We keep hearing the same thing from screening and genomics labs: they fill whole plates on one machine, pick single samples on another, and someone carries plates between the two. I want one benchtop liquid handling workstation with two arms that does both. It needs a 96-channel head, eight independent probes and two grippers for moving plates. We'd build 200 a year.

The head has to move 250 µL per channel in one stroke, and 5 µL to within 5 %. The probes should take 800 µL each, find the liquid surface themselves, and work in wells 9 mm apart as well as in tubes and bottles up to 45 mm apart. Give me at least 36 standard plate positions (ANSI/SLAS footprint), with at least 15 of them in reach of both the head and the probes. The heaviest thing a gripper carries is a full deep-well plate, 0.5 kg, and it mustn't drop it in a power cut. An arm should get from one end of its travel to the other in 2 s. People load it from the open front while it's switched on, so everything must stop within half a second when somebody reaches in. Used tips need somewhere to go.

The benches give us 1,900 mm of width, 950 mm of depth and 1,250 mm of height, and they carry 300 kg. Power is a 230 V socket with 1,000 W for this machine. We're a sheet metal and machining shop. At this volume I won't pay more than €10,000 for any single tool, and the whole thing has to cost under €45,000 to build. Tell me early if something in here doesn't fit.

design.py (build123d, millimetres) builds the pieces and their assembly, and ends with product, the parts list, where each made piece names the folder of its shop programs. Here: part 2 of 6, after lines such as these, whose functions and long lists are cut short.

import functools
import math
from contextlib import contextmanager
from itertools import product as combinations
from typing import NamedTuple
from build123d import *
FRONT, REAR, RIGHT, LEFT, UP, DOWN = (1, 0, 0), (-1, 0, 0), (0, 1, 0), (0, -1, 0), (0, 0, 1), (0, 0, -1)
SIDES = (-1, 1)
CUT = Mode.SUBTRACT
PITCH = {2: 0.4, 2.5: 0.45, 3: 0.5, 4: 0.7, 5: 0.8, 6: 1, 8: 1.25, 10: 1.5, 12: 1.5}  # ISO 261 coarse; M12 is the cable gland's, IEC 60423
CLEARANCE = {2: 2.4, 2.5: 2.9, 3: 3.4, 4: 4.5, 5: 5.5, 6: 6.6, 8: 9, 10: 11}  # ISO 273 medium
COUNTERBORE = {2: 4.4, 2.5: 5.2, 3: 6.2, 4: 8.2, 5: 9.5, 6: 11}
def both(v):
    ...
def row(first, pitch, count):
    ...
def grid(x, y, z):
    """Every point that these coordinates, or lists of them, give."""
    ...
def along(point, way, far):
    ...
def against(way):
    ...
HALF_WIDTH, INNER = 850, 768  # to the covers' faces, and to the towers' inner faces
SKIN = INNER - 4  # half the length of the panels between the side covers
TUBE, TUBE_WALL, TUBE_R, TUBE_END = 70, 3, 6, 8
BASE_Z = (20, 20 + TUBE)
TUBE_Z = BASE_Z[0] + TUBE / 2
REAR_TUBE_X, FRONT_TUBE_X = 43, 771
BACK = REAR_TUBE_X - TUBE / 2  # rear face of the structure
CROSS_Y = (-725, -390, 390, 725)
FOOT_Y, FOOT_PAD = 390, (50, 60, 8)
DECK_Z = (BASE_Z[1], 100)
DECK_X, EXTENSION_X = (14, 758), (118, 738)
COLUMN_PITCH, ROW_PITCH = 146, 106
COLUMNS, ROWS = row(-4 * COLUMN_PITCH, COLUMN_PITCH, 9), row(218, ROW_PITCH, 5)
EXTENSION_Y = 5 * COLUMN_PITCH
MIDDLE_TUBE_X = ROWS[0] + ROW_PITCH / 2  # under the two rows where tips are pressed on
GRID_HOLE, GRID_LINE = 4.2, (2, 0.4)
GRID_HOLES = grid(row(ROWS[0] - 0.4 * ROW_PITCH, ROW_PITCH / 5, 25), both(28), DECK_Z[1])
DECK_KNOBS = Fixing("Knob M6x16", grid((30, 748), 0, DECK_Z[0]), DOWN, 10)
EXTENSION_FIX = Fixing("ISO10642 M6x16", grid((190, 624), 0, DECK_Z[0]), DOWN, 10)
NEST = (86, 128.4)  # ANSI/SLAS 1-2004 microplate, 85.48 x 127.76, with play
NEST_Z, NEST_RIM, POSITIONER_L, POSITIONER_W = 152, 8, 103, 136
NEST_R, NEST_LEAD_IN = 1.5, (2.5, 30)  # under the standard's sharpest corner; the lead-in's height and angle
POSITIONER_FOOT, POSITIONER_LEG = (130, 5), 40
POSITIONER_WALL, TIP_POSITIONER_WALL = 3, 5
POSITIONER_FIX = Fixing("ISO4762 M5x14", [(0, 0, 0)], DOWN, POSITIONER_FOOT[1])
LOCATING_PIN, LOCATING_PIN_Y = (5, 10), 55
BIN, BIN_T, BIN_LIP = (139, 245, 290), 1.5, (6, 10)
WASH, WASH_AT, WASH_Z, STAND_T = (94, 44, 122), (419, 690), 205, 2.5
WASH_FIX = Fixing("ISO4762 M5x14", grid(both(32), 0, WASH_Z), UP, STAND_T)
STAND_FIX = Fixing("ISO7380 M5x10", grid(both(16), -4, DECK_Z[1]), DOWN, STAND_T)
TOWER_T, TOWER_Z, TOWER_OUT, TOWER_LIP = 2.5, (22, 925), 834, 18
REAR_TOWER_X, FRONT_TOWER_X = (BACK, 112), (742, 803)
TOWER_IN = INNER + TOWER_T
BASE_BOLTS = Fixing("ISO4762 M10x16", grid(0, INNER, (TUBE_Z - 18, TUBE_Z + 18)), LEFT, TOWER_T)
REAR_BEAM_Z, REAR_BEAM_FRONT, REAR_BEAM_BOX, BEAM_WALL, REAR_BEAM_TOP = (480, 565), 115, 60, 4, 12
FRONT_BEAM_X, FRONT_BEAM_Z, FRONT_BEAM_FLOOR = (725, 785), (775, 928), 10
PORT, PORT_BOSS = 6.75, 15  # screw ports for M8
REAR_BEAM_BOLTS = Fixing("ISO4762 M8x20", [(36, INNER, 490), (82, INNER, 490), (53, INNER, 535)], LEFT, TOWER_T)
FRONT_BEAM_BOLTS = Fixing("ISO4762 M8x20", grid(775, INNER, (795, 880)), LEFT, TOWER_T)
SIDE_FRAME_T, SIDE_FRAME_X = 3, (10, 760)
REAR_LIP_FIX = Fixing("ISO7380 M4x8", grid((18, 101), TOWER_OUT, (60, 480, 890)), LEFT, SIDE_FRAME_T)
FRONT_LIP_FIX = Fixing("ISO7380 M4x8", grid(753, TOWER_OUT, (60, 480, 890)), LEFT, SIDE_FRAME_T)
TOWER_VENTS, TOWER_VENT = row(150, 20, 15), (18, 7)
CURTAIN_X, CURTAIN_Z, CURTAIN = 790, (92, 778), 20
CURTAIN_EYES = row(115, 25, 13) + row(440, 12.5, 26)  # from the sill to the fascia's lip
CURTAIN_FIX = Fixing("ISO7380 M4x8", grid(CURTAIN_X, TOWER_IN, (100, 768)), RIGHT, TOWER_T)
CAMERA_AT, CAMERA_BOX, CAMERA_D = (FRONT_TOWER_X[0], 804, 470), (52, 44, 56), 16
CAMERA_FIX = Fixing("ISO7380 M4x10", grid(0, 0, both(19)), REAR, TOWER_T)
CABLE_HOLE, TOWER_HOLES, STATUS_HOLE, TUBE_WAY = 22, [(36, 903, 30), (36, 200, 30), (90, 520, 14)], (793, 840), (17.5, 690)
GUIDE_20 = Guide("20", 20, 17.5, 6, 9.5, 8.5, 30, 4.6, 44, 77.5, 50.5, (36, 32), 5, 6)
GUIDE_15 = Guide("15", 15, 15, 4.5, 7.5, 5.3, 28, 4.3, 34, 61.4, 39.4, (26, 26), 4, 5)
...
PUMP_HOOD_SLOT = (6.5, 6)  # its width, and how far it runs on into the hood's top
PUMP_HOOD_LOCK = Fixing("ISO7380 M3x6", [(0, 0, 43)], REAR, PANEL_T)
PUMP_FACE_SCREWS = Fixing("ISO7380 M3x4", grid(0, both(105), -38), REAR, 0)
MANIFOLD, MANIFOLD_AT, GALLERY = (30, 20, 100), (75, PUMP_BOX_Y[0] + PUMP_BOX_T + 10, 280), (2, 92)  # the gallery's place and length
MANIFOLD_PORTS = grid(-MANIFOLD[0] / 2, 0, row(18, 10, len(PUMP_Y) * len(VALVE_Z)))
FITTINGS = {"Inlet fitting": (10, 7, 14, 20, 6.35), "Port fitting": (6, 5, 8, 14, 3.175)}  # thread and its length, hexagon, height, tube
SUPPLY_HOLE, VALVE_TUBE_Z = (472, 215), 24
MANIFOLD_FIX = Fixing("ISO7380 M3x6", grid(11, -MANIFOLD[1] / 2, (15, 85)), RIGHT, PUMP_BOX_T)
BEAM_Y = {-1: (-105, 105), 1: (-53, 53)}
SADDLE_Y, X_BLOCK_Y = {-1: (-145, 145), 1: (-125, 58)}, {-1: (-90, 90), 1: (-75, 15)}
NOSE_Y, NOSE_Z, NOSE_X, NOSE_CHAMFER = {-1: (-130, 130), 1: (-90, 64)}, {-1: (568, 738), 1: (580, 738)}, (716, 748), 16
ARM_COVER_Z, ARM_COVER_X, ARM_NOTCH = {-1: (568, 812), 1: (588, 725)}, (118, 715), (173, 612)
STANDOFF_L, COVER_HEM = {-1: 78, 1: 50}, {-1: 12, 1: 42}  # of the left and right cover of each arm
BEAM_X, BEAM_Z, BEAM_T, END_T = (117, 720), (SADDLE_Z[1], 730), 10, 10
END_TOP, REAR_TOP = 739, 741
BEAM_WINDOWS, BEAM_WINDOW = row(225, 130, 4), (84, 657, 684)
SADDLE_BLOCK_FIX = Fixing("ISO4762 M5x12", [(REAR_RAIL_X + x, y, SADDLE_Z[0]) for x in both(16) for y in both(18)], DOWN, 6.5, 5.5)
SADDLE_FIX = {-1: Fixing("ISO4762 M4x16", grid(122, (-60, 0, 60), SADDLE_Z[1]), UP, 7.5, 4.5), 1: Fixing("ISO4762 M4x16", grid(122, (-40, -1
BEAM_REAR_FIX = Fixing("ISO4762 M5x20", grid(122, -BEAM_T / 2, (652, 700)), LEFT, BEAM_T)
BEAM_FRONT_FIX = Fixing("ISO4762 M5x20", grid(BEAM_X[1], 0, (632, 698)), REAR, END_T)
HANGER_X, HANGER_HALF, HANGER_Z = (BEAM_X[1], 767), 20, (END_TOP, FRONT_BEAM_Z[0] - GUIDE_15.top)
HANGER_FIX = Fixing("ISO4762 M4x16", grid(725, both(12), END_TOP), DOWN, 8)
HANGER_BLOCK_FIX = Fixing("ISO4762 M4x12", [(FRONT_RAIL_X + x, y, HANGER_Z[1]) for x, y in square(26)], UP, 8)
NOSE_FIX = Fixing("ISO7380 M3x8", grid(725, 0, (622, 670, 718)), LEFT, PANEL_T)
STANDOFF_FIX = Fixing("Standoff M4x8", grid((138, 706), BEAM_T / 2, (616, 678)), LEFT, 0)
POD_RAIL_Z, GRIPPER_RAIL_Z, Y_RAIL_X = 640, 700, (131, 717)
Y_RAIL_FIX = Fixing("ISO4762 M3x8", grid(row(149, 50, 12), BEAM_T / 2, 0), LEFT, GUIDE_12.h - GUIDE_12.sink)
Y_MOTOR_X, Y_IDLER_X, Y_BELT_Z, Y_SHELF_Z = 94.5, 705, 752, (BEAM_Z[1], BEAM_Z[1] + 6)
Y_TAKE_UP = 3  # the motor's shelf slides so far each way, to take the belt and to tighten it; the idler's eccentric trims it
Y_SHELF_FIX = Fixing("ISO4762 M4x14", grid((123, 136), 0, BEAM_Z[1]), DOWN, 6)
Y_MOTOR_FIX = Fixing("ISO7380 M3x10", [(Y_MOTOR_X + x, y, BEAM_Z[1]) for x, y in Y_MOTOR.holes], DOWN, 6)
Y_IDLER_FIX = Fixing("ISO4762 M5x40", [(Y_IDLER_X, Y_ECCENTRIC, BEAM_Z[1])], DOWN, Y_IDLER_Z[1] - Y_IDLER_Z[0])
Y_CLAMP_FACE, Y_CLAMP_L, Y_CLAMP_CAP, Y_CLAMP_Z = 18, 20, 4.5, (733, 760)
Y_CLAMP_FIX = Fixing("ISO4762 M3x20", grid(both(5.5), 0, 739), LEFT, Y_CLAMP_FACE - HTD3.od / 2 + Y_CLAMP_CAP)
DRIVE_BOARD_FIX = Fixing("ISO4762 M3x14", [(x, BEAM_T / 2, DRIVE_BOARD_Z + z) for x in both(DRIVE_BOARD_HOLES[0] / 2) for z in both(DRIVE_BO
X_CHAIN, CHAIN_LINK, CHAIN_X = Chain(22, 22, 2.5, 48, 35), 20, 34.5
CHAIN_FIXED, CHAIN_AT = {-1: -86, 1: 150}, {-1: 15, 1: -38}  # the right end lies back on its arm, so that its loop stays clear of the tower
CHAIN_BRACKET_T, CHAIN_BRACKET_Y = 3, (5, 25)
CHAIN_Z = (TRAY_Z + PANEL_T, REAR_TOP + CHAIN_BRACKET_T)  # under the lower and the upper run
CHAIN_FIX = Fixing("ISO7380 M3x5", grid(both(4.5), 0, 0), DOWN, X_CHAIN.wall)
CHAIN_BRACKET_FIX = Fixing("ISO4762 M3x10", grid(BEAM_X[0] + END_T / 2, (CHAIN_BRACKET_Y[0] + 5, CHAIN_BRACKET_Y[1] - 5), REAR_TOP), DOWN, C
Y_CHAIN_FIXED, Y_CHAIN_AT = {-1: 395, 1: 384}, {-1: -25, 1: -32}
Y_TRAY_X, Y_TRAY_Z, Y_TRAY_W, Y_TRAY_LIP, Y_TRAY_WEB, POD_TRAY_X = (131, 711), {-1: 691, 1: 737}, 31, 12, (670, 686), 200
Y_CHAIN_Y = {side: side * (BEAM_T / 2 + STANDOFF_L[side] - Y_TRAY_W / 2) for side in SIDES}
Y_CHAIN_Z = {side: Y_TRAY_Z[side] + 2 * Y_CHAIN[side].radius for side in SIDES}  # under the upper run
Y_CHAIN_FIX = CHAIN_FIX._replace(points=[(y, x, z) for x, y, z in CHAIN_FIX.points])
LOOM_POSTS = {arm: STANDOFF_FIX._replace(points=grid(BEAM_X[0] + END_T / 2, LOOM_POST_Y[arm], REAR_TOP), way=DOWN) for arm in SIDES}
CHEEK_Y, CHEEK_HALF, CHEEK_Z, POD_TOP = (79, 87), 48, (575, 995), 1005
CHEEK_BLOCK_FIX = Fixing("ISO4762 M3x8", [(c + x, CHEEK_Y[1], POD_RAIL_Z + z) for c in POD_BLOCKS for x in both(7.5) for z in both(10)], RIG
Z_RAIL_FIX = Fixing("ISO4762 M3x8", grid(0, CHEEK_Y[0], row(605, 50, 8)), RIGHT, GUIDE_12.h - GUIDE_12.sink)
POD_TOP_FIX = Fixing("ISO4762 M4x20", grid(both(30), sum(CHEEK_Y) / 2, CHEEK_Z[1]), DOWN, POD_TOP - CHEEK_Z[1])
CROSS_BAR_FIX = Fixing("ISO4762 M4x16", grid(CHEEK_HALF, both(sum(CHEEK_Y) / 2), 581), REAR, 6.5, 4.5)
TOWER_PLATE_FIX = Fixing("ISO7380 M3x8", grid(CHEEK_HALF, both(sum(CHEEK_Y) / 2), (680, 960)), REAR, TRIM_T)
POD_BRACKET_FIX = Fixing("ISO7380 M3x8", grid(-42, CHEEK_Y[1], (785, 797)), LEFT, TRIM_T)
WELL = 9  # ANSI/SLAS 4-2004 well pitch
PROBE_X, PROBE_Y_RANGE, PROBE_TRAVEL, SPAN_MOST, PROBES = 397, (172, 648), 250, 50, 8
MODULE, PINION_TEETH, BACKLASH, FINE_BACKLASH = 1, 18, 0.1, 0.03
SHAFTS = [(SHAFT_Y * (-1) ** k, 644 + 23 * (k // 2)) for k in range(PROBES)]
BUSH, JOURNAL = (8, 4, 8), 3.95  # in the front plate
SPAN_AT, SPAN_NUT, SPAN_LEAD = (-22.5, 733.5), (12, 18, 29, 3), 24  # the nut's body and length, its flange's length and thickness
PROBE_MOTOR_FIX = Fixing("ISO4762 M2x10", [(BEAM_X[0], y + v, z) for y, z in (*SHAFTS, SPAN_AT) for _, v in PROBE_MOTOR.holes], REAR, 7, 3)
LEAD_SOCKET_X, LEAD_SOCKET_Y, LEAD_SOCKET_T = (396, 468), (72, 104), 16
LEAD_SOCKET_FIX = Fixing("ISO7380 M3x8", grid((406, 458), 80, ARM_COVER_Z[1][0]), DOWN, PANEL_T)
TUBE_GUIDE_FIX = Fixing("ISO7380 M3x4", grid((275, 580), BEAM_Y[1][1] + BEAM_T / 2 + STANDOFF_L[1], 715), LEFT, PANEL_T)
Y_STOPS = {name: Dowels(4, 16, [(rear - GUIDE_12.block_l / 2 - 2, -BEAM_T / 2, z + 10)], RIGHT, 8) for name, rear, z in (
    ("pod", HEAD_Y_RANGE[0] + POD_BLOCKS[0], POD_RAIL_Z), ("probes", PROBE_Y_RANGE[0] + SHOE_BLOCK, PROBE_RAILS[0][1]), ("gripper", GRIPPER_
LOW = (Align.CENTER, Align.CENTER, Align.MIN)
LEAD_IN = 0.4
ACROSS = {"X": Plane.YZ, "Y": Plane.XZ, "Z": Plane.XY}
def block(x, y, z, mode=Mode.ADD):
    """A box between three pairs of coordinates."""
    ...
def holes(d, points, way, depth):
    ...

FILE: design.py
def blind_holes(d, points, way, depth, point=140):
    """Holes that end in the drill's point."""
    holes(d, points, way, depth)
    with Locations(*[Plane(along(p, way, depth), z_dir=way) for p in points]):
        Cone(d / 2, 0, d / 2 * math.tan(math.radians(90 - point / 2)), align=LOW, mode=CUT)


def bores(d, points, way, depth):
    """Holes that take a pilot, a bearing or a shaft, with a lead-in at the mouth."""
    holes(d, points, way, depth)
    with Locations(*[Plane(p, z_dir=way) for p in points]):
        Cone(d / 2 + LEAD_IN, d / 2, LEAD_IN, align=LOW, mode=CUT)


def outline(corners):
    """A face through corners (u, v), or (u, v, radius)."""
    with BuildSketch() as sketch:
        points = [c[:2] for c in corners]
        turn = sum(a[0] * b[1] - a[1] * b[0] for a, b in zip(points, points[1:] + points[:1]))
        Polygon(*(points if turn > 0 else points[::-1]), align=None)
        for u, v, *radius in corners:
            if radius and radius[0]:
                fillet(sketch.vertices().sort_by_distance((u, v, 0))[0], radius[0])
    return sketch.sketch


def pad(u, v, radius=0):
    """A rectangle between two pairs of coordinates."""
    return outline([(u[0], v[0], radius), (u[1], v[0], radius), (u[1], v[1], radius), (u[0], v[1], radius)])


def centred(size, radius=0):
    return pad(both(size[0] / 2), both(size[1] / 2), radius)


def slots(size, centres, rotation=0):
    with BuildSketch() as sketch:
        with Locations(*centres):
            SlotOverall(*size, rotation=rotation)
    return sketch.sketch


def prism(axis, sketch, span, mode=Mode.ADD):
    """Extrudes a sketch along an axis, between two coordinates. The sketch reads (y, z), (x, z) or (x, y)."""
    way = Vector({"X": FRONT, "Y": RIGHT, "Z": UP}[axis])
    extrude(Location(way * min(span)) * (ACROSS[axis] * sketch), amount=abs(span[1] - span[0]), dir=way, mode=mode)


def parallel(line, far, closed=False):
    """The corners of a line that runs beside this one, on its left."""
    points = [Vector(c[0], c[1]) for c in line]
    normals = [Vector(a.Y - b.Y, b.X - a.X).normalized() for a, b in zip(points, points[1:] + points[:closed])]
    pairs = zip(normals[-1:] + normals, normals) if closed else zip(normals[:1] + normals, normals + normals[-1:])
    return [(*tuple(p + (m + n) * (far / (1 + m.dot(n))))[:2], m.cross(n).Z) for p, (m, n) in zip(points, pairs)]


def grown(corners, far):
    """A rounded anticlockwise outline, larger all round."""
    return [(u, v, c[2] + far if c[2:] and c[2] else 0) for (u, v, _), c in zip(parallel(corners, -far, closed=True), corners)]


def fold(axis, line, t, span, mode=Mode.ADD):
    """A bent strip of sheet. line: one of its faces, the metal lies on its left (t > 0); a corner's third number is its inside radius, else t."""
    near, far = [], []
    for corner, (u, v, turn) in zip(line, parallel(line, t)):
        inside = corner[2] if corner[2:] else abs(t)
        radii = (0, 0) if abs(turn) < 1e-6 else (inside + abs(t), inside) if turn * t > 0 else (inside, inside + abs(t))
        near.append((*corner[:2], radii[0]))
        far.append((u, v, radii[1]))
    prism(axis, outline(near + far[::-1]), span, mode)


def turned(profile, mode=Mode.ADD):
    """Revolves corners (radius, z) about the z axis."""
    revolve(Plane.XZ * outline(profile), Axis.Z, mode=mode)


def thread(d, points, way, depth, through=False):
    """Tapped holes, drawn at the major diameter; a blind one has its core hole beyond."""
    if not through:
        blind_holes(d - PITCH[d], points, way, depth + 2 * PITCH[d])
    holes(d, points, way, depth)


def tap(fixing, wall=None):
    """The threads that a fixing's screws go into: through a wall, or blind."""
    thread(fixing.d, fixing.points, fixing.way, wall or math.ceil(fixing.length - fixing.grip + 1.5 * PITCH[fixing.d]), through=bool(wall))


def clear(fixing):
    """The clearance holes of a fixing, with their counterbores or countersinks."""
    d, back = fixing.d, against(fixing.way)
    seats = [along(p, back, fixing.grip) for p in fixing.points]
    holes(CLEARANCE[d], fixing.points, back, fixing.grip)
    if fixing.sink:
        holes(COUNTERBORE[d], seats, back, fixing.sink)
    if fixing.screw.startswith("ISO10642"):
        with Locations(*[Plane(p, z_dir=fixing.way) for p in seats]):
            Cone(1.12 * d, 0, 1.12 * d, align=LOW, mode=CUT)


def ream(dowels, wall=None):
    """The holes that dowels are pressed into: through a wall, or blind with the drill's hole beyond."""
    if not wall:
        blind_holes(dowels.d - 0.2, dowels.points, dowels.way, dowels.deep + 1)
    holes(dowels.d - 0.02, dowels.points, dowels.way, wall or dowels.deep)


def gear(module, teeth, backlash=BACKLASH):
    """Involute teeth of 20 degrees, the first on +x."""
    pitch, tip, root = module * teeth / 2, module * (teeth / 2 + 1), module * (teeth / 2 - 1.25)
    base = pitch * math.cos(math.radians(20))
    involute = lambda r: math.tan(a := math.acos(base / r)) - a
    half = lambda r: (math.pi - 2 * backlash) / (2 * teeth) + involute(pitch) - involute(max(r, base))
    spot = lambda r, a: (r * math.cos(a), r * math.sin(a))
    start, step = max(base, root + 0.45 * module), 2 * math.pi / teeth
    foot = half(start) + 0.2 * module / root
    with BuildSketch() as sketch:
        with BuildLine():
            for a in row(0, step, teeth):
                Line(spot(root, a - foot), spot(start, a - half(start)))
                ThreePointArc(*[spot(r, a - half(r)) for r in (start, (start + tip) / 2, tip)])
                ThreePointArc(*[spot(tip, a + k * half(tip)) for k in (-1, 0, 1)])
                ThreePointArc(*[spot(r, a + half(r)) for r in (tip, (start + tip) / 2, start)])
                Line(spot(start, a + half(start)), spot(root, a + foot))
                Line(spot(root, a + foot), spot(root, a + step - foot))
        make_face()
    return sketch.sketch


def gap_places(module, span, mesh):
    """The middles of a rack's gaps within a span; one of them lies at mesh."""
    step = math.pi * module
    return [mesh + k * step for k in range(math.ceil((span[0] - mesh) / step), math.floor((span[1] - mesh) / step) + 1)]


def rack_gaps(module, pitch_line, facing, places):
    """The gaps of a rack that runs along v, with its teeth toward +u (facing 1) or -u."""
    wide = lambda depth: math.pi * module / 4 + BACKLASH * module / 2 - depth * math.tan(math.radians(20))
    gap = outline([(pitch_line - facing * depth, k * wide(depth)) for depth, k in ((-1.2 * module, -1), (1.25 * module, -1), (1.25 * module, 1), (-1.2 * module, 1))])
    with BuildSketch() as sketch:
        with Locations(*[(0, v) for v in places]):
            add(gap)
    return sketch.sketch


def sided(line, side, index=1):
    """The same corners on the left (-1) or right (1)."""
    return [tuple(side * c if k == index else c for k, c in enumerate(corner)) for corner in line]


# ================================================================ Base and deck
def tube_section():
    with BuildSketch() as section:
        RectangleRounded(TUBE, TUBE, TUBE_R)
        RectangleRounded(TUBE - 2 * TUBE_WALL, TUBE - 2 * TUBE_WALL, TUBE_R - TUBE_WALL, mode=CUT)
    return section.sketch


def long_tube(x, knob, panel_fix):
    with BuildPart() as tube:
        prism("Y", Pos(x, TUBE_Z) * tube_section(), both(INNER - TUBE_END))
        thread(DECK_KNOBS.d, grid(DECK_KNOBS.points[knob][0], COLUMNS, BASE_Z[1]), DOWN, TUBE_WALL, through=True)
        tap(panel_fix, TUBE_WALL)
        holes(13, grid(x, both(FOOT_Y), BASE_Z[0]), UP, TUBE_WALL)  # room for the feet's studs
    return tube.part


def make_rear_tube():
    return long_tube(REAR_TUBE_X, 0, PANEL_TUBE_FIX)


def make_front_tube():
    return long_tube(FRONT_TUBE_X, 1, SILL_FIX)


def make_cross_tube():
    with BuildPart() as tube:
        prism("X", Pos(0, TUBE_Z) * tube_section(), (REAR_TUBE_X + TUBE / 2, FRONT_TUBE_X - TUBE / 2))
        tap(EXTENSION_FIX.shifted(y=EXTENSION_Y - CROSS_Y[-1]), TUBE_WALL)
    return tube.part


def stiffener(bay):
    """The tube between two neighbouring cross tubes."""
    with BuildPart() as tube:
        prism("Y", Pos(MIDDLE_TUBE_X, TUBE_Z) * tube_section(), (CROSS_Y[bay] + TUBE / 2, CROSS_Y[bay + 1] - TUBE / 2))
    return tube.part


def make_middle_tube():
    return stiffener(1)


def make_short_tube():
    return stiffener(2)


def make_tube_end():
    with BuildPart() as plate:
        prism("Y", Pos(0, TUBE_Z) * centred((TUBE, TUBE), TUBE_R), (INNER - TUBE_END, INNER))
        tap(BASE_BOLTS, TUBE_END)
    return plate.part


def make_foot_pad():
    with BuildPart() as plate:
        prism("Z", centred(FOOT_PAD, 5), (0, FOOT_PAD[2]))
        thread(10, [(0, 0, 0)], UP, FOOT_PAD[2], through=True)
    return plate.part


def deck_blank(span):
    """A plate with the grid of holes and the engraved lines by which positions are set."""
    prism("Z", pad(span, both(COLUMN_PITCH / 2 - 0.25), 2), DECK_Z)
    holes(GRID_HOLE, GRID_HOLES, DOWN, DECK_Z[1] - DECK_Z[0])
    lines = slots((COLUMN_PITCH - 6, GRID_LINE[0]), [(x, 0) for x in row(ROWS[0] - ROW_PITCH / 2, ROW_PITCH, 6)], 90)
    prism("Z", lines, (DECK_Z[1] - GRID_LINE[1], DECK_Z[1]), CUT)


def make_deck_plate():
    with BuildPart() as plate:
        deck_blank(DECK_X)
        clear(DECK_KNOBS)
        thread(POSITIONER_FIX.d, grid(ROWS, 0, DECK_Z[1]), DOWN, DECK_Z[1] - DECK_Z[0], through=True)
        holes(LOCATING_PIN[0] + 0.05, grid(ROWS, LOCATING_PIN_Y, DECK_Z[1]), DOWN, DECK_Z[1] - DECK_Z[0])
    return plate.part


def make_deck_extension():
    with BuildPart() as plate:
        deck_blank(EXTENSION_X)
        clear(EXTENSION_FIX)
        tap(STAND_FIX.shifted(WASH_AT[0], WASH_AT[1] - EXTENSION_Y), DECK_Z[1] - DECK_Z[0])
    return plate.part


def positioner_section(wall):
    foot, sole, leg, top = POSITIONER_FOOT[0] / 2, POSITIONER_FOOT[1], POSITIONER_LEG, POSITIONER_W / 2
    outer = [(foot, 0, 1), (foot, sole, 1), (leg, sole, 5), (leg, 128, 20), (top, NEST_Z - 4, 3), (top, NEST_Z + NEST_RIM), (top - 18, NEST_Z + NEST_RIM), (top - 18, NEST_Z)]
    inner = [(leg - wall, sole, 4), (leg - wall, 129.5, 20), (top - 6 - 2 * wall, NEST_Z - 5, 1)]
    with BuildSketch() as section:
        add(outline(outer + sided(outer, -1, 0)[::-1]))
        add(outline(inner + sided(inner, -1, 0)[::-1]), mode=CUT)
    return section.sketch


def positioner_blank(wall):
    with BuildPart() as stand:
        prism("X", positioner_section(wall), both(POSITIONER_L / 2))
        prism("Z", centred(NEST, NEST_R), (NEST_Z, NEST_Z + NEST_RIM), CUT)  # the nest leaves four corner guides
        block(both(27), both(POSITIONER_W), (NEST_Z, NEST_Z + NEST_RIM), CUT)
        holes(13, [(0, 0, NEST_Z)], DOWN, 5)  # the driver's way to the screw
        clear(POSITIONER_FIX)
        holes(LOCATING_PIN[0] - 0.02, [(0, LOCATING_PIN_Y, 0)], UP, POSITIONER_FOOT[1])
    return stand.part


def positioner(wall):
    high, angle = NEST_LEAD_IN
    with BuildPart() as stand:
        add(positioner_blank(wall))
        extrude(Pos(0, 0, NEST_Z + NEST_RIM - high) * centred(NEST, NEST_R), amount=high + 1, taper=-angle, mode=CUT)
    return stand.part


def make_positioner():
    return positioner(POSITIONER_WALL)


def make_tip_positioner():
    return positioner(TIP_POSITIONER_WALL)


def make_bin_wall():
    half, (lip_out, lip_up), t = BIN[0] / 2, BIN_LIP, BIN_T
    rim, bend = BIN[2] - lip_up - 6, BIN[1] - half
    with BuildPart() as wall:
        with BuildSketch() as end:
            with Locations((0, bend)):
                Circle(half)
                Circle(half - t, mode=CUT)
                Rectangle(BIN[0], BIN[0], align=(Align.CENTER, Align.MAX), mode=CUT)
        prism("Z", end.sketch, (t, rim))
        for side in SIDES:
            prism("X", outline([(t, 3 * t), (3 * t, t), (bend, t), (bend, rim), (t, rim)]), (side * half, side * (half - t)))
            fold("Y", sided([(half, rim), (half, BIN[2] - lip_up), (half + lip_out, BIN[2])], side, 0), side * t, (t, bend - 10))
    return wall.part


def make_bin_end():
    half, (lip_out, lip_up) = BIN[0] / 2, BIN_LIP
    with BuildPart() as end:
        fold("X", [(-lip_out, BIN[2]), (0, BIN[2] - lip_up), (0, 0), (BIN[1] - half, 0)], BIN_T, both(half))
        with BuildSketch() as floor:
            with Locations((0, BIN[1] - half)):
                Circle(half)
        prism("Z", floor.sketch, (0, BIN_T))
    return end.part


def make_wash_stand():
    half = WASH[1] / 2
    with BuildPart() as stand:
        fold("X", [(-half, DECK_Z[1]), (half, DECK_Z[1]), (half, WASH_Z), (-half, WASH_Z)], STAND_T, both(WASH[0] / 2))
        clear(STAND_FIX)
        clear(WASH_FIX)
        holes(9, [(x, y, WASH_Z) for x, y, _ in STAND_FIX.points], DOWN, STAND_T)  # the driver's way
    return stand.part


def make_wash_station():
    top = WASH_Z + WASH[2]
    with BuildPart() as station:
        prism("Z", centred(WASH, 3), (WASH_Z, top))
        prism("Z", centred((WASH[0] - 8, WASH[1] - 8), 7), (top - 25, top), CUT)  # overflow trough
        blind_holes(7, grid(row(-3.5 * WELL, WELL, PROBES), 0, top - 25), DOWN, 45)  # a well for each probe
        blind_holes(9, [(-30, 10.5, top - 25)], DOWN, 68)  # drain
        holes(6.35, [(-30, WASH[1] / 2, top - 88)], LEFT, WASH[1] / 2 - 10.5)  # for the 1/4 inch overflow tube
        tap(WASH_FIX)
    return station.part


# ================================================================ Towers and X supports
def rear_tower(side):
    (x0, x1), t = REAR_TOWER_X, TOWER_T
    web, out = (side * INNER, side * TOWER_IN), (0, side, 0)
    with BuildPart() as tower:
        fold("Z", sided([(x0 + TOWER_LIP, TOWER_OUT), (x0, TOWER_OUT), (x0, INNER), (x1, INNER), (x1, TOWER_OUT), (x1 - TOWER_LIP, TOWER_OUT)], side), side * t, TOWER_Z)
        for fixing in (BASE_BOLTS.shifted(REAR_TUBE_X), REAR_BEAM_BOLTS, SHELF_END_FIX, X_SHELF_FIX.shifted(z=X_BELT_Z[side])):
            clear(fixing.on(side))
        for fixing in (REAR_LIP_FIX, SOCKETS_FIX, DOOR_KNOBS, HINGE_FIX):
            tap(fixing.on(side), t)
        prism("Y", Pos(X_BELT_X, X_BELT_Z[side]) * centred((46, 21), 3), web, CUT)  # the belt's way
        prism("Y", slots(TOWER_VENT, [(90, z) for z in TOWER_VENTS]), web, CUT)
        for x, z, d in TOWER_HOLES:
            holes(d, [(x, side * INNER, z)], out, t)
        prism("X", pad((side * 801, side * 824), (170, 435), 5), (x1 - t, x1), CUT)  # behind the door
        if side > 0:
            holes(GROMMETS["Mains grommet 2.5"][0], [(MAINS_TOWER_HOLE[0], INNER, MAINS_TOWER_HOLE[1])], out, t)
            clear(EARTH_STUDS["Right rear tower"])
    return tower.part


def make_left_rear_tower():
    return rear_tower(-1)


def make_right_rear_tower():
    return rear_tower(1)


def front_tower(side):
    (x0, x1), t = FRONT_TOWER_X, TOWER_T
    with BuildPart() as tower:
        fold("Z", sided([(x0 + TOWER_LIP, TOWER_OUT), (x0, TOWER_OUT), (x0, INNER), (x1, INNER)], side), side * t, TOWER_Z)
        prism("Y", outline([(x1, 866), (x1, TOWER_Z[1]), (x1 - 32, TOWER_Z[1])]), (side * INNER, side * TOWER_IN), CUT)  # follows the fascia
        for fixing in (BASE_BOLTS.shifted(FRONT_TUBE_X), FRONT_BEAM_BOLTS, CURTAIN_FIX, CAMERA_FIX.shifted(*CAMERA_AT)):
            clear(fixing.on(side))
        tap(FRONT_LIP_FIX.on(side), t)
        holes(6.5, grid(CURTAIN_X, side * INNER, CURTAIN_EYES), (0, side, 0), t)
        holes(9, sided([CAMERA_AT], side), FRONT, t)  # the camera's cable
        holes(9, [(STATUS_HOLE[0], side * INNER, STATUS_HOLE[1])], (0, side, 0), t)  # the status bar's lead
    return tower.part


def make_left_front_tower():
    return front_tower(-1)


def make_right_front_tower():
    return front_tower(1)


def side_opening():
    """The way through cover and side frame, behind the window's border."""
    (x0, _, _), (x1, _, _), *top = grown(OPENING, 2)
    return outline([(x0, 0), (x1, 0), *top])


def make_side_frame():
    span = (TOWER_OUT, TOWER_OUT + SIDE_FRAME_T)
    with BuildPart() as frame:
        prism("Y", pad(SIDE_FRAME_X, TOWER_Z, 6), span)
        prism("Y", side_opening(), span, CUT)
        prism("Y", pad((25, 84), (172, 278), 4), span, CUT)  # behind the inlet
        clear(REAR_LIP_FIX)
        clear(FRONT_LIP_FIX)
        tap(WINDOW_FIX, SIDE_FRAME_T)
        tap(INLET_PLATE_FIX, SIDE_FRAME_T)
    return frame.part


def screw_ports(bolts):
    with Locations(*[(x, z) for x, _, z in bolts.points]):
        Circle(PORT_BOSS / 2)
        Circle(PORT / 2, mode=CUT)


def rail_land(x, guide, z, up):
    """The extruded land under an X rail, and the seat that is milled out of it."""
    (wide, high), edge = RAIL_SHOULDER, x - guide.w / 2
    return pad((edge - wide, edge + guide.w + 1), (z, z + up * high)), pad((edge, edge + guide.w + 2), (z, z + up * high))


REAR_LAND, FRONT_LAND = (REAR_RAIL_X, GUIDE_20, REAR_BEAM_Z[1], 1), (FRONT_RAIL_X, GUIDE_15, FRONT_BEAM_Z[0], -1)

def rear_support_section():
    (z0, z1), w = REAR_BEAM_Z, BEAM_WALL
    with BuildSketch() as section:
        add(outline([(BACK, z0, 1), (REAR_BEAM_FRONT, z0, 1), (REAR_BEAM_FRONT, z0 + 6, 1), (REAR_BEAM_BOX, z0 + 6, 3), (REAR_BEAM_BOX, z1 - REAR_BEAM_TOP, 3),
                     (REAR_BEAM_FRONT - 3, z1 - REAR_BEAM_TOP, 1), (REAR_BEAM_FRONT - 3, z1, 1), (BACK, z1, 1)]))
        add(rail_land(*REAR_LAND)[0])
        add(pad((BACK + w, REAR_BEAM_BOX - w), (z0 + 6, z1 - REAR_BEAM_TOP), 3), mode=CUT)
        screw_ports(REAR_BEAM_BOLTS)
    return section.sketch


def make_rear_support():
    with BuildPart() as beam:
        prism("Y", rear_support_section(), both(INNER))
        prism("Y", rail_land(*REAR_LAND)[1], both(INNER), CUT)
        for side in SIDES:
            holes(8, REAR_BEAM_BOLTS.on(side).points, (0, -side, 0), 21)
            thread(8, [(X_BELT_X - ECCENTRIC, X_IDLER_Y[side], REAR_BEAM_Z[1])], DOWN, REAR_BEAM_TOP, through=True)
        holes(TUBE_SLEEVE[1], [(*TUBE_WAY, REAR_BEAM_Z[0])], UP, REAR_BEAM_Z[1] - REAR_BEAM_Z[0])  # the probes' tubes
        holes(TUBE_SLEEVE[0] + 0.1, [(*TUBE_WAY, REAR_BEAM_Z[1])], DOWN, REAR_BEAM_Z[1] - TUBE_SLEEVE_Z[0])
        tap(REAR_RAIL_FIX, REAR_BEAM_TOP)
        tap(DECK_LIGHT_FIX, REAR_BEAM_TOP)
        tap(LOWER_PANEL_FIX, BEAM_WALL)
        tap(UPPER_PANEL_FIX, BEAM_WALL)
    return beam.part


def front_support_section():
    (x0, x1), (z0, z1), w = FRONT_BEAM_X, FRONT_BEAM_Z, BEAM_WALL
    outer = [(x0, z0, 1), (x1, z0, 1), (x1, z1 - 28, 3), (x1 - 16, z1, 3), (x0, z1, 1)]
    with BuildSketch() as section:
        add(outline(outer))
        add(rail_land(*FRONT_LAND)[0])
        add(outline([(x, max(z, z0 + FRONT_BEAM_FLOOR), 2) for x, z, _ in parallel(outer, w, closed=True)]), mode=CUT)
        screw_ports(FRONT_BEAM_BOLTS)
    return section.sketch


def make_front_support():
    with BuildPart() as beam:
        prism("Y", front_support_section(), both(INNER))
        prism("Y", rail_land(*FRONT_LAND)[1], both(INNER), CUT)
        for side in SIDES:
            holes(8, FRONT_BEAM_BOLTS.on(side).points, (0, -side, 0), 21)
        tap(FRONT_RAIL_FIX, FRONT_BEAM_FLOOR)
        tap(FASCIA_FIX, BEAM_WALL)
    return beam.part


def make_x_motor_shelf():
    with BuildPart() as shelf:
        prism("Z", pad((X_BELT_X - X_SHELF[0] / 2, X_BELT_X + X_SHELF[0] / 2), (TOWER_IN, TOWER_IN + X_SHELF[1]), 3), X_SHELF_Z)
        bores(X_MOTOR.boss[0] + 0.1, [(X_BELT_X, X_MOTOR_Y, X_SHELF_Z[1])], DOWN, 10)
        clear(X_MOTOR_FIX)
        tap(X_SHELF_FIX)
    return shelf.part


def make_idler_post():
    high = X_BELT_Z[1] - X_BELT_Z[-1]
    with BuildPart() as post:
        turned([(4.25, 0), (8.5, 0), (9, 0.5), (9, high - 0.5), (8.5, high), (4.25, high)])
    return post.part


def tooth_gaps(belting, middle):
    """The gaps in a clamp's cap that the belt's teeth lie in; they run out over the cap's edge."""
    wide, _, count = TOOTH_GAPS[belting]
    return slots((belting.belt_w + 12, wide), [(u, middle) for u in row(-belting.pitch * (count - 1) / 2, belting.pitch, count)], 90)


X_CLAMP_BELT = X_BELT_Z[-1] - SADDLE_MID


def make_x_clamp():
    x0 = X_BELT_X + HTD5.od / 2
    with BuildPart() as clamp:
        block((x0, SADDLE_X[0]), both(X_CLAMP_L / 2), X_CLAMP_Z)
        block((x0, x0 + HTD5.belt_t - BELT_SQUEEZE), both(X_CLAMP_L / 2), (X_CLAMP_BELT - HTD5.face / 2, X_CLAMP_BELT + HTD5.face / 2), CUT)  # for the belt's back
        clear(X_CLAMP_FIX)
    return clamp.part


def make_x_clamp_cap():
    x1 = X_BELT_X + HTD5.od / 2
    with BuildPart() as cap:
        prism("X", pad(both(X_CLAMP_L / 2), X_CLAMP_Z, 2), (x1 - X_CLAMP_CAP, x1))
        prism("X", tooth_gaps(HTD5, X_CLAMP_BELT - 3), (x1 - TOOTH_GAPS[HTD5][1], x1), CUT)
        clear(X_CLAMP_FIX)
    return cap.part


def make_camera_housing():
    deep, wide, high = CAMERA_BOX
    with BuildPart() as housing:
        prism("Z", outline([(0, -wide / 2), (0, wide / 2), (-deep, wide / 2, 4), (-deep, 6, 4), (28 - deep, -wide / 2, 4)]), both(high / 2))
        blind_holes(CAMERA_D + 0.2, [tuple(camera_seat().position)], tuple(camera_seat().z_axis.direction), 22, point=118)
        holes(9, [(0, 0, 0)], REAR, 26)  # the cable's way
        tap(CAMERA_FIX)
    return housing.part


def camera_seat():
    return Location(Plane((14 - CAMERA_BOX[0], -8, 0), z_dir=(1, 1, 0)))


# ================================================================ Covers and windows
@functools.cache
def cover_body(wall):
    """The right cover as a solid, less a wall: flat facets with draft, all edges rounded."""
    draft = math.tan(math.radians(COVER_DRAFT))
    (sx, sz), (tx, tz) = COVER_SLOPE
    (bx, bz), (cx, cz) = COVER_BEVEL
    slope = Vector(tz - sz, 0, sx - tx).normalized()
    facets = [((0, HALF_WIDTH, 0), RIGHT), ((0, COVER_RIM, 0), (-1, draft, 0)), ((0, COVER_RIM, COVER_Z[1]), (0, draft, 1)), ((COVER_FRONT, COVER_RIM, 0), (1, draft, 0)),
              ((sx, COVER_RIM, sz), (slope.X, draft, slope.Z)), ((bx, HALF_WIDTH, bz), (1, 1, (bx - cx) / (cz - bz)))]
    border, lean = [(WINDOW[0][0], -60, 10), (WINDOW[1][0], -60, 10), *WINDOW[2:]], math.radians(RECESS_DRAFT)
    play = lambda y: 1 + (y - RECESS_Y) * math.tan(lean) + wall / math.cos(lean)
    with BuildPart() as recess:
        mouth = HALF_WIDTH + 2
        extrude(Plane.XZ.offset(-mouth) * outline(grown(border, play(mouth))), amount=mouth - RECESS_Y + wall, taper=RECESS_DRAFT)
        fillet(recess.edges().group_by(Axis.Y)[0], RECESS_R[1] + wall)
    with BuildPart() as body:
        block((-50, 900), (COVER_RIM - 20, 900), (-10, 1000))
        for point, normal in facets:
            split(bisect_by=Plane(point, z_dir=normal).offset(-COVER_R), keep=Keep.BOTTOM)
        offset(amount=COVER_R - wall, kind=Kind.ARC)
        split(bisect_by=Plane.XY)
        add(recess.part, mode=CUT)
        fillet([edge for edge in body.edges(Select.NEW) if abs(edge.center().Y - HALF_WIDTH + wall) < 0.01], RECESS_R[0] - wall)
    return body.part


def side_cover(side):
    face = (HALF_WIDTH - 30, HALF_WIDTH)
    with BuildPart() as cover:
        add(cover_body(0))
        add(cover_body(COVER_T), mode=CUT)
        block((-50, 900), (COVER_RIM, 900), (COVER_Z[0], 1000), Mode.INTERSECT)
        prism("Y", side_opening(), face, CUT)
        holes(WINDOW_HOLE, WINDOW_FIX.points, RIGHT, COVER_T)
        if side > 0:
            prism("Y", pad(*INLET_WINDOW, 5), face, CUT)
            holes(SWITCH_D + 0.2, [(SWITCH_AT[0], HALF_WIDTH, SWITCH_AT[1])], LEFT, COVER_T)
        else:
            holes(SWITCH_D + 0.2, [(STOP_AT[0], HALF_WIDTH, STOP_AT[1])], LEFT, COVER_T)
            mirror(about=Plane.XZ, mode=Mode.REPLACE)
    return cover.part


def make_left_cover():
    return side_cover(-1)


def make_right_cover():
    return side_cover(1)


def make_pane():
    with BuildPart() as pane:
        prism("Y", outline(grown(WINDOW, -0.5)), (0, PANE_T))
        holes(WINDOW_HOLE, [(x, 0, z) for x, z in WINDOW_SCREWS], RIGHT, PANE_T)  # room for the acrylic to grow
    return pane.part


def make_window_frame():
    with BuildPart() as frame:
        prism("Y", outline(WINDOW), (0, WINDOW_FRAME_T))
        prism("Y", outline(OPENING), (0, WINDOW_FRAME_T), CUT)
        holes(CLEARANCE[4], [(x, 0, z) for x, z in WINDOW_SCREWS], RIGHT, WINDOW_FRAME_T)
    return frame.part


def make_inlet_plate():
    with BuildPart() as plate:
        prism("Y", pad((19, 92), (146, 304), 3), INLET_PLATE_Y)
        prism("Y", Pos(*INLET_AT) * centred(INLET_CUT, 2), INLET_PLATE_Y, CUT)  # IEC 60320 C14 inlet with breaker
        prism("Y", Pos(*HOST_AT) * centred(HOST_CUT, 1), INLET_PLATE_Y, CUT)  # USB B
        clear(INLET_PLATE_FIX)
        clear(HOST_FIX)
        clear(INLET_FIX)
    return plate.part


def make_inlet_box():
    (wide, deep, high), (side, floor, end), y = INLET_BOX, INLET_BOX_WALL, INLET_PLATE_Y[0]
    with BuildPart() as box:
        prism("Y", Pos(*INLET_AT) * centred((wide, high), 3), (y - deep, y))
        prism("Y", Pos(*INLET_AT) * centred((wide - 2 * side, high - 2 * end), 5.5), (y - deep + floor, y), CUT)
        thread(GLAND_D, [GLAND_AT], DOWN, end, through=True)
        thread(GLAND_D, [EARTH_GLAND_AT], UP, end, through=True)
        tap(INLET_FIX)
    return box.part


def make_lower_rear_panel():
    span = (PANEL_X, BACK)
    with BuildPart() as panel:
        prism("X", pad(both(SKIN), LOWER_PANEL_Z, 2), span)
        prism("X", slots(VENT, VENTS), span, CUT)
        for y in CABLE_PORTS:
            prism("X", Pos(y, DECK_Z[1] + 5 + CABLE_PORT[1] / 2) * centred(CABLE_PORT, 5), span, CUT)
        holes(CABLE_HOLE, [(PANEL_X, *SUPPLY_HOLE)], FRONT, PANEL_T)  # supply tube
        for fixing in (PANEL_TUBE_FIX, LOWER_PANEL_FIX, PUMP_BOX_FIX):
            clear(fixing)
    return panel.part


def make_upper_rear_panel():
    with BuildPart() as panel:
        prism("X", pad(both(SKIN), UPPER_PANEL_Z, 2), (PANEL_X, BACK))
        for fixing in (UPPER_PANEL_FIX, SHELF_REAR_FIX, TRAY_FIX):
            clear(fixing)
        tap(HOOD_REAR_FIX, PANEL_T)
    return panel.part


def make_rear_shelf():
    (x0, x1), low, t = SHELF_X, SHELF_Z - SHELF_FLANGE, PANEL_T
    with BuildPart() as shelf:
        fold("Y", [(x0, low), (x0, SHELF_Z), (x1, SHELF_Z), (x1, low)], -t, both(INNER - 6))
        fold("X", [(-INNER, low), (-INNER, SHELF_Z), (INNER, SHELF_Z), (INNER, low)], -t, (x0 + 8, x1 - 22))
        for fixing in (SHELF_REAR_FIX, SHELF_END_FIX, SHELF_END_FIX.on(-1), HOOD_FRONT_FIX, CONTROLLER_FIX, *[HOOD_END_FIX.shifted(y=y) for y in HOOD_ENDS]):
            tap(fixing, t)
        for y in SUPPLY_Y:
            clear(SUPPLY_FIX.shifted(SUPPLY_X, y, SHELF_Z))
        for fixing in (P_CLIP_FIX, *[SWITCHGEAR_FIX.shifted(SUPPLY_X, y, SHELF_Z) for _, places in SWITCHGEAR.values() for y in places]):
            tap(fixing, t)
        holes(GROMMETS["Chain grommet"][0], [(x, y, SHELF_Z) for x, y in SHELF_HOLES.values()], DOWN, t)  # down to the energy chains
        clear(EARTH_STUDS["Rear shelf"])
    return shelf.part


def make_hood():
    x0, x1 = PANEL_X - PANEL_T, SHELF_X[1] + PANEL_T
    with BuildPart() as hood:
        fold("Y", [(x0, 902), (x0, HOOD_TOP), (x1, HOOD_TOP, HOOD_R), (x1, SHELF_Z - SHELF_FLANGE)], -PANEL_T, both(HOOD_HALF))
        clear(HOOD_FRONT_FIX)
        clear(HOOD_REAR_FIX)
        clear(EARTH_STUDS["Hood"])
    return hood.part


def make_hood_end():
    x0, x1, top, t = BACK + 0.5, SHELF_X[1] - 0.5, HOOD_TOP - PANEL_T - 0.5, PANEL_T
    with BuildPart() as end:
        fold("X", [(0, SHELF_Z + 10), (0, SHELF_Z), (18, SHELF_Z)], t, (x0, x1))
        prism("Y", outline([(x0, SHELF_Z + 10), (x1, SHELF_Z + 10), (x1, top, HOOD_R), (x0, top, 2)]), (0, t))
        prism("Y", slots((56, 6), [(FAN_AT[0], z) for z in row(FAN_AT[1] - 25, 10, 6)]), (0, t), CUT)  # the fan's grille
        prism("Y", slots((76, 12), [(FAN_AT[0], SHELF_Z + 17)]), (0, t), CUT)  # cables to the towers
        holes(GROMMETS["Mains grommet 1.5"][0], [(MAINS_HOOD_HOLE[0], 0, MAINS_HOOD_HOLE[1])], RIGHT, t)
        clear(HOOD_END_FIX)
        clear(FAN_FIX)
    return end.part


def chain_seat(arm):
    """The middle of a chain's first link, on the tray."""
    return (CHAIN_X, CHAIN_FIXED[arm] + arm * CHAIN_LINK / 2, CHAIN_Z[0])


def make_chain_tray():
    with BuildPart() as tray:
        fold("Y", [(TRAY_X[0], TRAY_Z + 20), (TRAY_X[0], TRAY_Z), (TRAY_X[1], TRAY_Z), (TRAY_X[1], TRAY_Z + 12)], PANEL_T, both(SKIN - 20))
        holes(TUBE_SLEEVE[0] + 0.5, [(*TUBE_WAY, TRAY_Z)], UP, PANEL_T)  # steadies the tubes' sleeve
        for fixing in (TRAY_FIX, *[CHAIN_FIX.shifted(*chain_seat(arm)) for arm in SIDES]):
            tap(fixing, PANEL_T)
    return tray.part


def make_chain_bracket():
    """One bracket for both arms: the left chain ends at its corner, the right one at the end of its leg."""
    (y0, y1), x0, x1, x2, end = CHAIN_BRACKET_Y, CHAIN_X - X_CHAIN.wide / 2, CHAIN_X + X_CHAIN.wide / 2, BEAM_X[0] + END_T, CHAIN_AT[1] - CHAIN_LINK / 2
    with BuildPart() as bracket:
        prism("Z", outline([(x0, end, 2), (x1, end, 2), (x1, y0, 8), (x2, y0, 2), (x2, y1, 2), (x0, y1, 2)]), (REAR_TOP, CHAIN_Z[1]))
        clear(CHAIN_BRACKET_FIX)
        for y in CHAIN_AT.values():
            tap(CHAIN_FIX.shifted(CHAIN_X, y, CHAIN_Z[1]), CHAIN_BRACKET_T)
    return bracket.part


def status_seat():
    """The middle of the fascia's slope, with z out of the sheet."""
    (x0, z0), (x1, z1) = FASCIA[1:3]
    return Location(Plane(((x0 + x1) / 2, 0, (z0 + z1) / 2), x_dir=(x1 - x0, 0, z1 - z0), z_dir=(z0 - z1, 0, x1 - x0)))


def make_fascia():
    with BuildPart() as fascia:
        fold("Y", FASCIA, -TRIM_T, both(SKIN))
        clear(FASCIA_FIX)
        tap(LIP_FIX, TRIM_T)
        with Locations(status_seat() * Pos(4, SKIN - 15)):  # the status bar's lead
            Cylinder(3.5, 2 * TRIM_T + 1, mode=CUT)
    return fascia.part


def make_fascia_lip():
    with BuildPart() as lip:
        prism("Z", pad(LIP_X, both(SKIN), 3), (FASCIA[-1][1] - TRIM_T, FASCIA[-1][1]))
        clear(LIP_FIX)
    return lip.part


def make_sill():
    with BuildPart() as sill:
        fold("Y", [(SILL_X[0], SILL_Z[1]), (SILL_X[1], SILL_Z[1], 16), (SILL_X[1], SILL_Z[0])], -TRIM_T, both(SKIN))
        clear(SILL_FIX)
    return sill.part


def socket_heights(side):
    return CAN_Z + (TEACH_Z,) * (side < 0)


def socket_panel(side):
    span = (SOCKETS_X - PANEL_T, SOCKETS_X)
    with BuildPart() as panel:
        fold("Z", sided([(BACK + 1, SOCKETS_Y), (SOCKETS_X, SOCKETS_Y), (SOCKETS_X, INNER - PANEL_T), (SOCKETS_X + 17, INNER - PANEL_T)], side), side * PANEL_T, SOCKETS_Z)
        for z in socket_heights(side):
            prism("X", Pos(side * SOCKET_Y, z) * centred(DSUB_CUT, 2), span, CUT)
            tap(DSUB_FIX.shifted(z=z).on(side), PANEL_T)
        prism("X", Pos(side * SOCKET_Y, USB_Z[3]) * centred(USB_CUT, 1), span, CUT)
        clear(USB_FIX.on(side))
        clear(SOCKETS_FIX.on(side))
    return panel.part


def make_left_socket_panel():
    return socket_panel(-1)


def make_right_socket_panel():
    return socket_panel(1)


def make_tower_door():
    with BuildPart() as door:
        prism("X", pad(DOOR_Y, SOCKETS_Z, 2), (REAR_TOWER_X[1], REAR_TOWER_X[1] + PANEL_T))
        clear(DOOR_KNOBS)
        tap(HINGE_DOOR_FIX, PANEL_T)
    return door.part


# ================================================================ Pump housing
PUMP_MID = sum(PUMP_BOX_Y) / 2


def make_pump_housing():
    (x0, x1), (y0, y1), t = PUMP_BOX_X, PUMP_BOX_Y, PUMP_BOX_T
    with BuildPart() as housing:
        fold("Z", [(x1, y1), (x0, y1), (x0, y0), (x1, y0)], t, PUMP_BOX_Z)
        tap(PUMP_BOX_FIX, t)
        for side in SIDES:
            clear(PUMP_PLATE_FIX.on(side).shifted(y=PUMP_MID))
        clear(MANIFOLD_FIX.shifted(*MANIFOLD_AT))
        holes(CABLE_HOLE, [(x0, *SUPPLY_HOLE)], FRONT, t)  # supply tube
    return housing.part


def make_pump_plate():
    half, span = PUMP_PLATE_FIX.points[0][1], (PUMP_FACE - PANEL_T, PUMP_FACE)
    with BuildPart() as plate:
        fold("Z", [(PUMP_FACE - 22, -half), (PUMP_FACE, -half), (PUMP_FACE, half), (PUMP_FACE - 22, half)], PANEL_T, PUMP_BOX_Z)
        w, long = PUMP_SLOT[0] / 2, PUMP_SLOT[1]
        for z in VALVE_Z:
            for y in PUMP_Y:
                prism("X", Pos(y - PUMP_MID, z) * outline([(-w, -long, 3), (w, -long, 3), (w, w + 1, w - 1), (-w, w + 1, w - 1)]), span, CUT)
                clear(PUMP_FIX.shifted(PUMP_FACE, y - PUMP_MID, z))
            holes(7, grid(PUMP_FACE, [y - PUMP_MID for y in PUMP_Y], z + VALVE_TUBE_Z), REAR, PANEL_T)  # the valves' tubes
            holes(7, PUMP_FACE_SCREWS.shifted(PUMP_FACE, 0, z - 7).points, REAR, PANEL_T)  # the eye under each screw
            for fixing in (PUMP_HOOD_FIX, PUMP_HOOD_LOCK, PUMP_FACE_SCREWS):
                tap(fixing.shifted(PUMP_FACE, 0, z), PANEL_T)
        for side in SIDES:
            tap(PUMP_PLATE_FIX.on(side), PANEL_T)
    return plate.part


def make_pump_hood():
    (deep, half), (low, top, flange), t = PUMP_HOOD, PUMP_HOOD_Z, PANEL_T
    with BuildPart() as hood:
        fold("Y", [(deep, low), (deep, top), (t, top), (t, flange)], t, both(half))
        prism("X", slots((2 * VALVE[0] + 8, VALVE[0] + 4), [(y - PUMP_MID, -VALVE[0] / 2 - 2) for y in PUMP_Y], 90), (deep - t, deep), CUT)
        prism("X", slots((2 * (flange - top), PUMP_HOOD_SLOT[0]), [(y, z + PUMP_HOOD_SLOT[0] / 2 - flange + top) for _, y, z in PUMP_HOOD_FIX.points], 90), (0, PUMP_HOOD_SLOT[1]), CUT)
        clear(PUMP_HOOD_LOCK)
    return hood.part


def make_manifold():
    (x, long), inlet, port = GALLERY, FITTINGS["Inlet fitting"], FITTINGS["Port fitting"]
    with BuildPart() as manifold:
        prism("Z", centred(MANIFOLD, 2), (0, MANIFOLD[2]))
        blind_holes(inlet[0] - PITCH[inlet[0]], [(x, 0, 0)], UP, long)
        holes(inlet[0], [(x, 0, 0)], UP, inlet[1] + 3)
        holes(port[0] - PITCH[port[0]], MANIFOLD_PORTS, FRONT, MANIFOLD[0] / 2 + x)
        holes(port[0], MANIFOLD_PORTS, FRONT, port[1] + 2)
        tap(MANIFOLD_FIX)
    return manifold.part


# ================================================================ Arms
def make_arm_beam():
    through = both(BEAM_T / 2)
    with BuildPart() as beam:
        prism("Y", pad(BEAM_X, BEAM_Z), through)
        for x in BEAM_WINDOWS:
            prism("Y", pad((x - BEAM_WINDOW[0] / 2, x + BEAM_WINDOW[0] / 2), BEAM_WINDOW[1:], 8), through, CUT)
            tap(DRIVE_BOARD_FIX.shifted(x), BEAM_T)
        for z in (POD_RAIL_Z, GRIPPER_RAIL_Z):
            tap(Y_RAIL_FIX.shifted(z=z), BEAM_T)
        tap(STANDOFF_FIX, BEAM_T)
        for stop in Y_STOPS.values():
            ream(stop, BEAM_T)
        clear(BEAM_REAR_FIX)
        for fixing in (BEAM_FRONT_FIX, Y_SHELF_FIX, Y_IDLER_FIX):
            tap(fixing)
    return beam.part


def saddle(arm):
    with BuildPart() as plate:
        prism("Z", pad(SADDLE_X, SADDLE_Y[arm], 1), SADDLE_Z)
        for y in X_BLOCK_Y[arm]:
            clear(SADDLE_BLOCK_FIX.shifted(y=y))
        clear(SADDLE_FIX[arm])
        tap(X_CLAMP_FIX.shifted(y=X_CLAMP_Y[arm], z=SADDLE_MID))
        for y, way in zip(SADDLE_Y[arm], (RIGHT, LEFT)):  # the buffers
            thread(4, [(REAR_RAIL_X, y, SADDLE_MID)], way, 9)
    return plate.part


def make_left_saddle():
    return saddle(-1)


def make_right_saddle():
    return saddle(1)

def rear_plate(arm):
    left, right = BEAM_Y[arm]
    span = (BEAM_X[0], BEAM_X[0] + END_T)
    with BuildPart() as plate:
        prism("X", pad((left + BEAM_T / 2, right - BEAM_T / 2), (BEAM_Z[0], REAR_TOP)), span)
        for side, y in zip(SIDES, BEAM_Y[arm]):
            tap(BEAM_REAR_FIX.on(side).shifted(y=y))
        tap(SADDLE_FIX[arm])
        tap(CHAIN_BRACKET_FIX)
        tap(LOOM_POSTS[arm])
        if arm > 0:
            bores(PROBE_MOTOR.boss[0] + 0.1, [(span[0], y, z) for y, z in (*SHAFTS, SPAN_AT)], FRONT, END_T)
            clear(PROBE_MOTOR_FIX)
        else:
            prism("X", pad(both(70), (640, 715), 10), span, CUT)
    return plate.part


def make_left_rear_plate():
    return rear_plate(-1)


def make_right_rear_plate():
    return rear_plate(1)


def nose_fixings(arm):
    return [NOSE_FIX.on(side).shifted(y=y - side * PANEL_T) for side, y in zip(SIDES, NOSE_Y[arm])]


def front_plate(arm):
    span = (BEAM_X[1], BEAM_X[1] + END_T)
    with BuildPart() as plate:
        prism("X", pad((NOSE_Y[arm][0] + PANEL_T, NOSE_Y[arm][1] - PANEL_T), (BEAM_Z[0], END_TOP)), span)
        for y in BEAM_Y[arm]:
            clear(BEAM_FRONT_FIX.shifted(y=y))
        for fixing in (HANGER_FIX, *nose_fixings(arm)):
            tap(fixing)
        if arm > 0:
            bores(BUSH[0], [(span[1], y, z) for y, z in (*SHAFTS, SPAN_AT)], REAR, END_T)  # H7; the square shafts go in through them
        else:
            prism("X", pad(both(70), (632, 705), 10), span, CUT)
    return plate.part


def make_left_front_plate():
    return front_plate(-1)


def make_right_front_plate():
    return front_plate(1)


def make_hanger():
    with BuildPart() as hanger:
        prism("Z", pad(HANGER_X, both(HANGER_HALF), 3), HANGER_Z)
        clear(HANGER_FIX)
        clear(HANGER_BLOCK_FIX)
    return hanger.part


def nose(arm):
    (x0, x1), (y0, y1), (z0, z1), c, t = NOSE_X, NOSE_Y[arm], NOSE_Z[arm], NOSE_CHAMFER, PANEL_T
    with BuildPart() as shell:
        fold("Y", [(x1, z1), (x1, z0 + c), (x1 - c, z0), (x0, z0)], -t, (y0 + 3.5, y1 - 3.5))
        fold("Z", [(x0, y0), (x1, y0), (x1, y1), (x0, y1)], t, (z0 + c + 4, z1))
        for y, inward in ((y0, t), (y1, -t)):  # the cheeks run down beside the chamfer
            prism("Y", outline([(x0, z0), (x1 - c, z0), (x1 - 5, z0 + c - 5), (x1 - 5, z0 + c + 4), (x0, z0 + c + 4)]), (y, y + inward))
        for fixing in nose_fixings(arm):
            clear(fixing)
    return shell.part


def make_left_nose():
    return nose(-1)


def make_right_nose():
    return nose(1)


def cover_fixing(arm, side):
    """The screws that hold an arm's cover on its standoffs."""
    y = BEAM_Y[arm][side > 0] + side * STANDOFF_L[side]
    return STANDOFF_FIX._replace(screw="ISO7380 M4x10", grip=PANEL_T).on(side).shifted(y=y)


def arm_cover(arm, side):
    (x0, x1), (z0, z1), t = ARM_COVER_X, ARM_COVER_Z[arm], PANEL_T
    fixing = cover_fixing(arm, side)
    face = fixing.points[0][1] + side * t
    with BuildPart() as cover:
        fold("Z", [(x0, face), (x1, face), (x1, NOSE_Y[arm][side > 0] + side)], -side * t, (z0 + 5, z1))
        fold("X", [(face, z0 + 20), (face, z0), (face - side * COVER_HEM[side], z0)], -side * t, (ARM_NOTCH[0], x1 - 5))
        block((x0, ARM_NOTCH[0]), (face, face - side * t), (z0, ARM_NOTCH[1]), CUT)  # clear of the rear support
        clear(fixing)
        if arm > 0 and side > 0:
            clear(LEAD_SOCKET_FIX)
            clear(TUBE_GUIDE_FIX)
            prism("Z", slots((64, 8), [(sum(LEAD_SOCKET_X) / 2, 92)]), (z0, z0 + t), CUT)  # the probes' leads
    return cover.part


def make_left_arm_outer_cover():
    return arm_cover(-1, -1)


def make_left_arm_inner_cover():
    return arm_cover(-1, 1)


def make_right_arm_inner_cover():
    return arm_cover(1, -1)


def make_right_arm_outer_cover():
    return arm_cover(1, 1)


def y_chain_seat(side):
    """The middle of a Y chain's first link, on its tray."""
    return (Y_CHAIN_FIXED[side] + CHAIN_LINK / 2, Y_CHAIN_Y[side], Y_TRAY_Z[side])


def y_tray(side, start):
    """Its web is clamped between the cover and the upper standoffs; its floor begins at start."""
    face, t, floor = side * (BEAM_T / 2 + STANDOFF_L[side]), TRIM_T, Y_TRAY_Z[side]
    lip = face - side * (Y_TRAY_W - t)
    with BuildPart() as tray:
        fold("X", [(face, Y_TRAY_WEB[0]), (face, floor), (lip, floor), (lip, floor + Y_TRAY_LIP)], side * t, (start, Y_TRAY_X[1]))
        prism("Y", pad(Y_TRAY_X, Y_TRAY_WEB), (face, face - side * t))
        holes(CLEARANCE[STANDOFF_FIX.d], [(x, face, z) for x, _, z in STANDOFF_FIX.points if z > Y_TRAY_WEB[0]], (0, -side, 0), t)
        tap(Y_CHAIN_FIX.shifted(*y_chain_seat(side)), t)
    return tray.part


def make_gripper_tray():
    return y_tray(-1, Y_TRAY_X[0])


def make_pod_tray():
    return y_tray(1, POD_TRAY_X)


def make_y_motor_shelf():
    x0, x1, x2, d = Y_MOTOR_X - 18, Y_MOTOR_X + 18.5, Y_SHELF_FIX.points[-1][0] + Y_TAKE_UP + 5, CLEARANCE[Y_SHELF_FIX.d]
    half = [(x0, 18, 5), (x1, 18, 3), (x1, 5, 3), (x2, 5, 2)]
    with BuildPart() as shelf:
        prism("Z", outline(half + sided(half, -1)[::-1]), Y_SHELF_Z)
        bores(Y_MOTOR.boss[0] + 0.1, [(Y_MOTOR_X, 0, Y_SHELF_Z[0])], UP, 6)
        prism("Z", slots((d + 2 * Y_TAKE_UP, d), [p[:2] for p in Y_SHELF_FIX.points]), Y_SHELF_Z, CUT)
        clear(Y_MOTOR_FIX)
    return shelf.part


def make_y_clamp():
    deep = Y_CLAMP_FACE - HTD3.od / 2
    with BuildPart() as clamp:
        block(both(Y_CLAMP_L / 2), (0, deep), Y_CLAMP_Z)
        block(both(Y_CLAMP_L / 2), (deep - HTD3.belt_t + BELT_SQUEEZE, deep), (Y_BELT_Z - HTD3.face / 2, Y_BELT_Z + HTD3.face / 2), CUT)  # for the belt's back
        clear(Y_CLAMP_FIX)
    return clamp.part


def make_y_clamp_cap():
    deep = Y_CLAMP_FACE - HTD3.od / 2
    with BuildPart() as cap:
        prism("Y", pad(both(Y_CLAMP_L / 2), Y_CLAMP_Z, 1), (deep, deep + Y_CLAMP_CAP))
        prism("Y", tooth_gaps(HTD3, Y_BELT_Z + 3), (deep, deep + TOOTH_GAPS[HTD3][1]), CUT)
        clear(Y_CLAMP_FIX)
    return cap.part


# ================================================================ Pod
def facing(fixing, side):
    """The same screws at the front (1) or rear (-1)."""
    return fixing._replace(points=sided(fixing.points, side, 0), way=(side * fixing.way[0], *fixing.way[1:]))


def half_of(fixing):
    """Only the screws on the right."""
    return fixing._replace(points=[p for p in fixing.points if p[1] > 0])


def make_pod_cheek():
    t = CHEEK_Y[1] - CHEEK_Y[0]
    with BuildPart() as cheek:
        prism("Y", pad(both(CHEEK_HALF), CHEEK_Z), CHEEK_Y)
        prism("Y", slots((170, 22), [(x, 860) for x in both(25)], 90), CHEEK_Y, CUT)
        clear(CHEEK_BLOCK_FIX)
        tap(Z_RAIL_FIX, t)
        tap(POD_BRACKET_FIX, t)
        tap(Y_CLAMP_FIX.shifted(y=CHEEK_Y[1]), t)
        tap(POD_TOP_FIX)
        for side in SIDES:
            tap(facing(half_of(CROSS_BAR_FIX), side))
            tap(facing(half_of(TOWER_PLATE_FIX), side))
    return cheek.part


POD_CHAIN_END = (Y_CHAIN_AT[1], BEAM_Y[-1][1] + Y_CHAIN_Y[1], Y_CHAIN_Z[1])
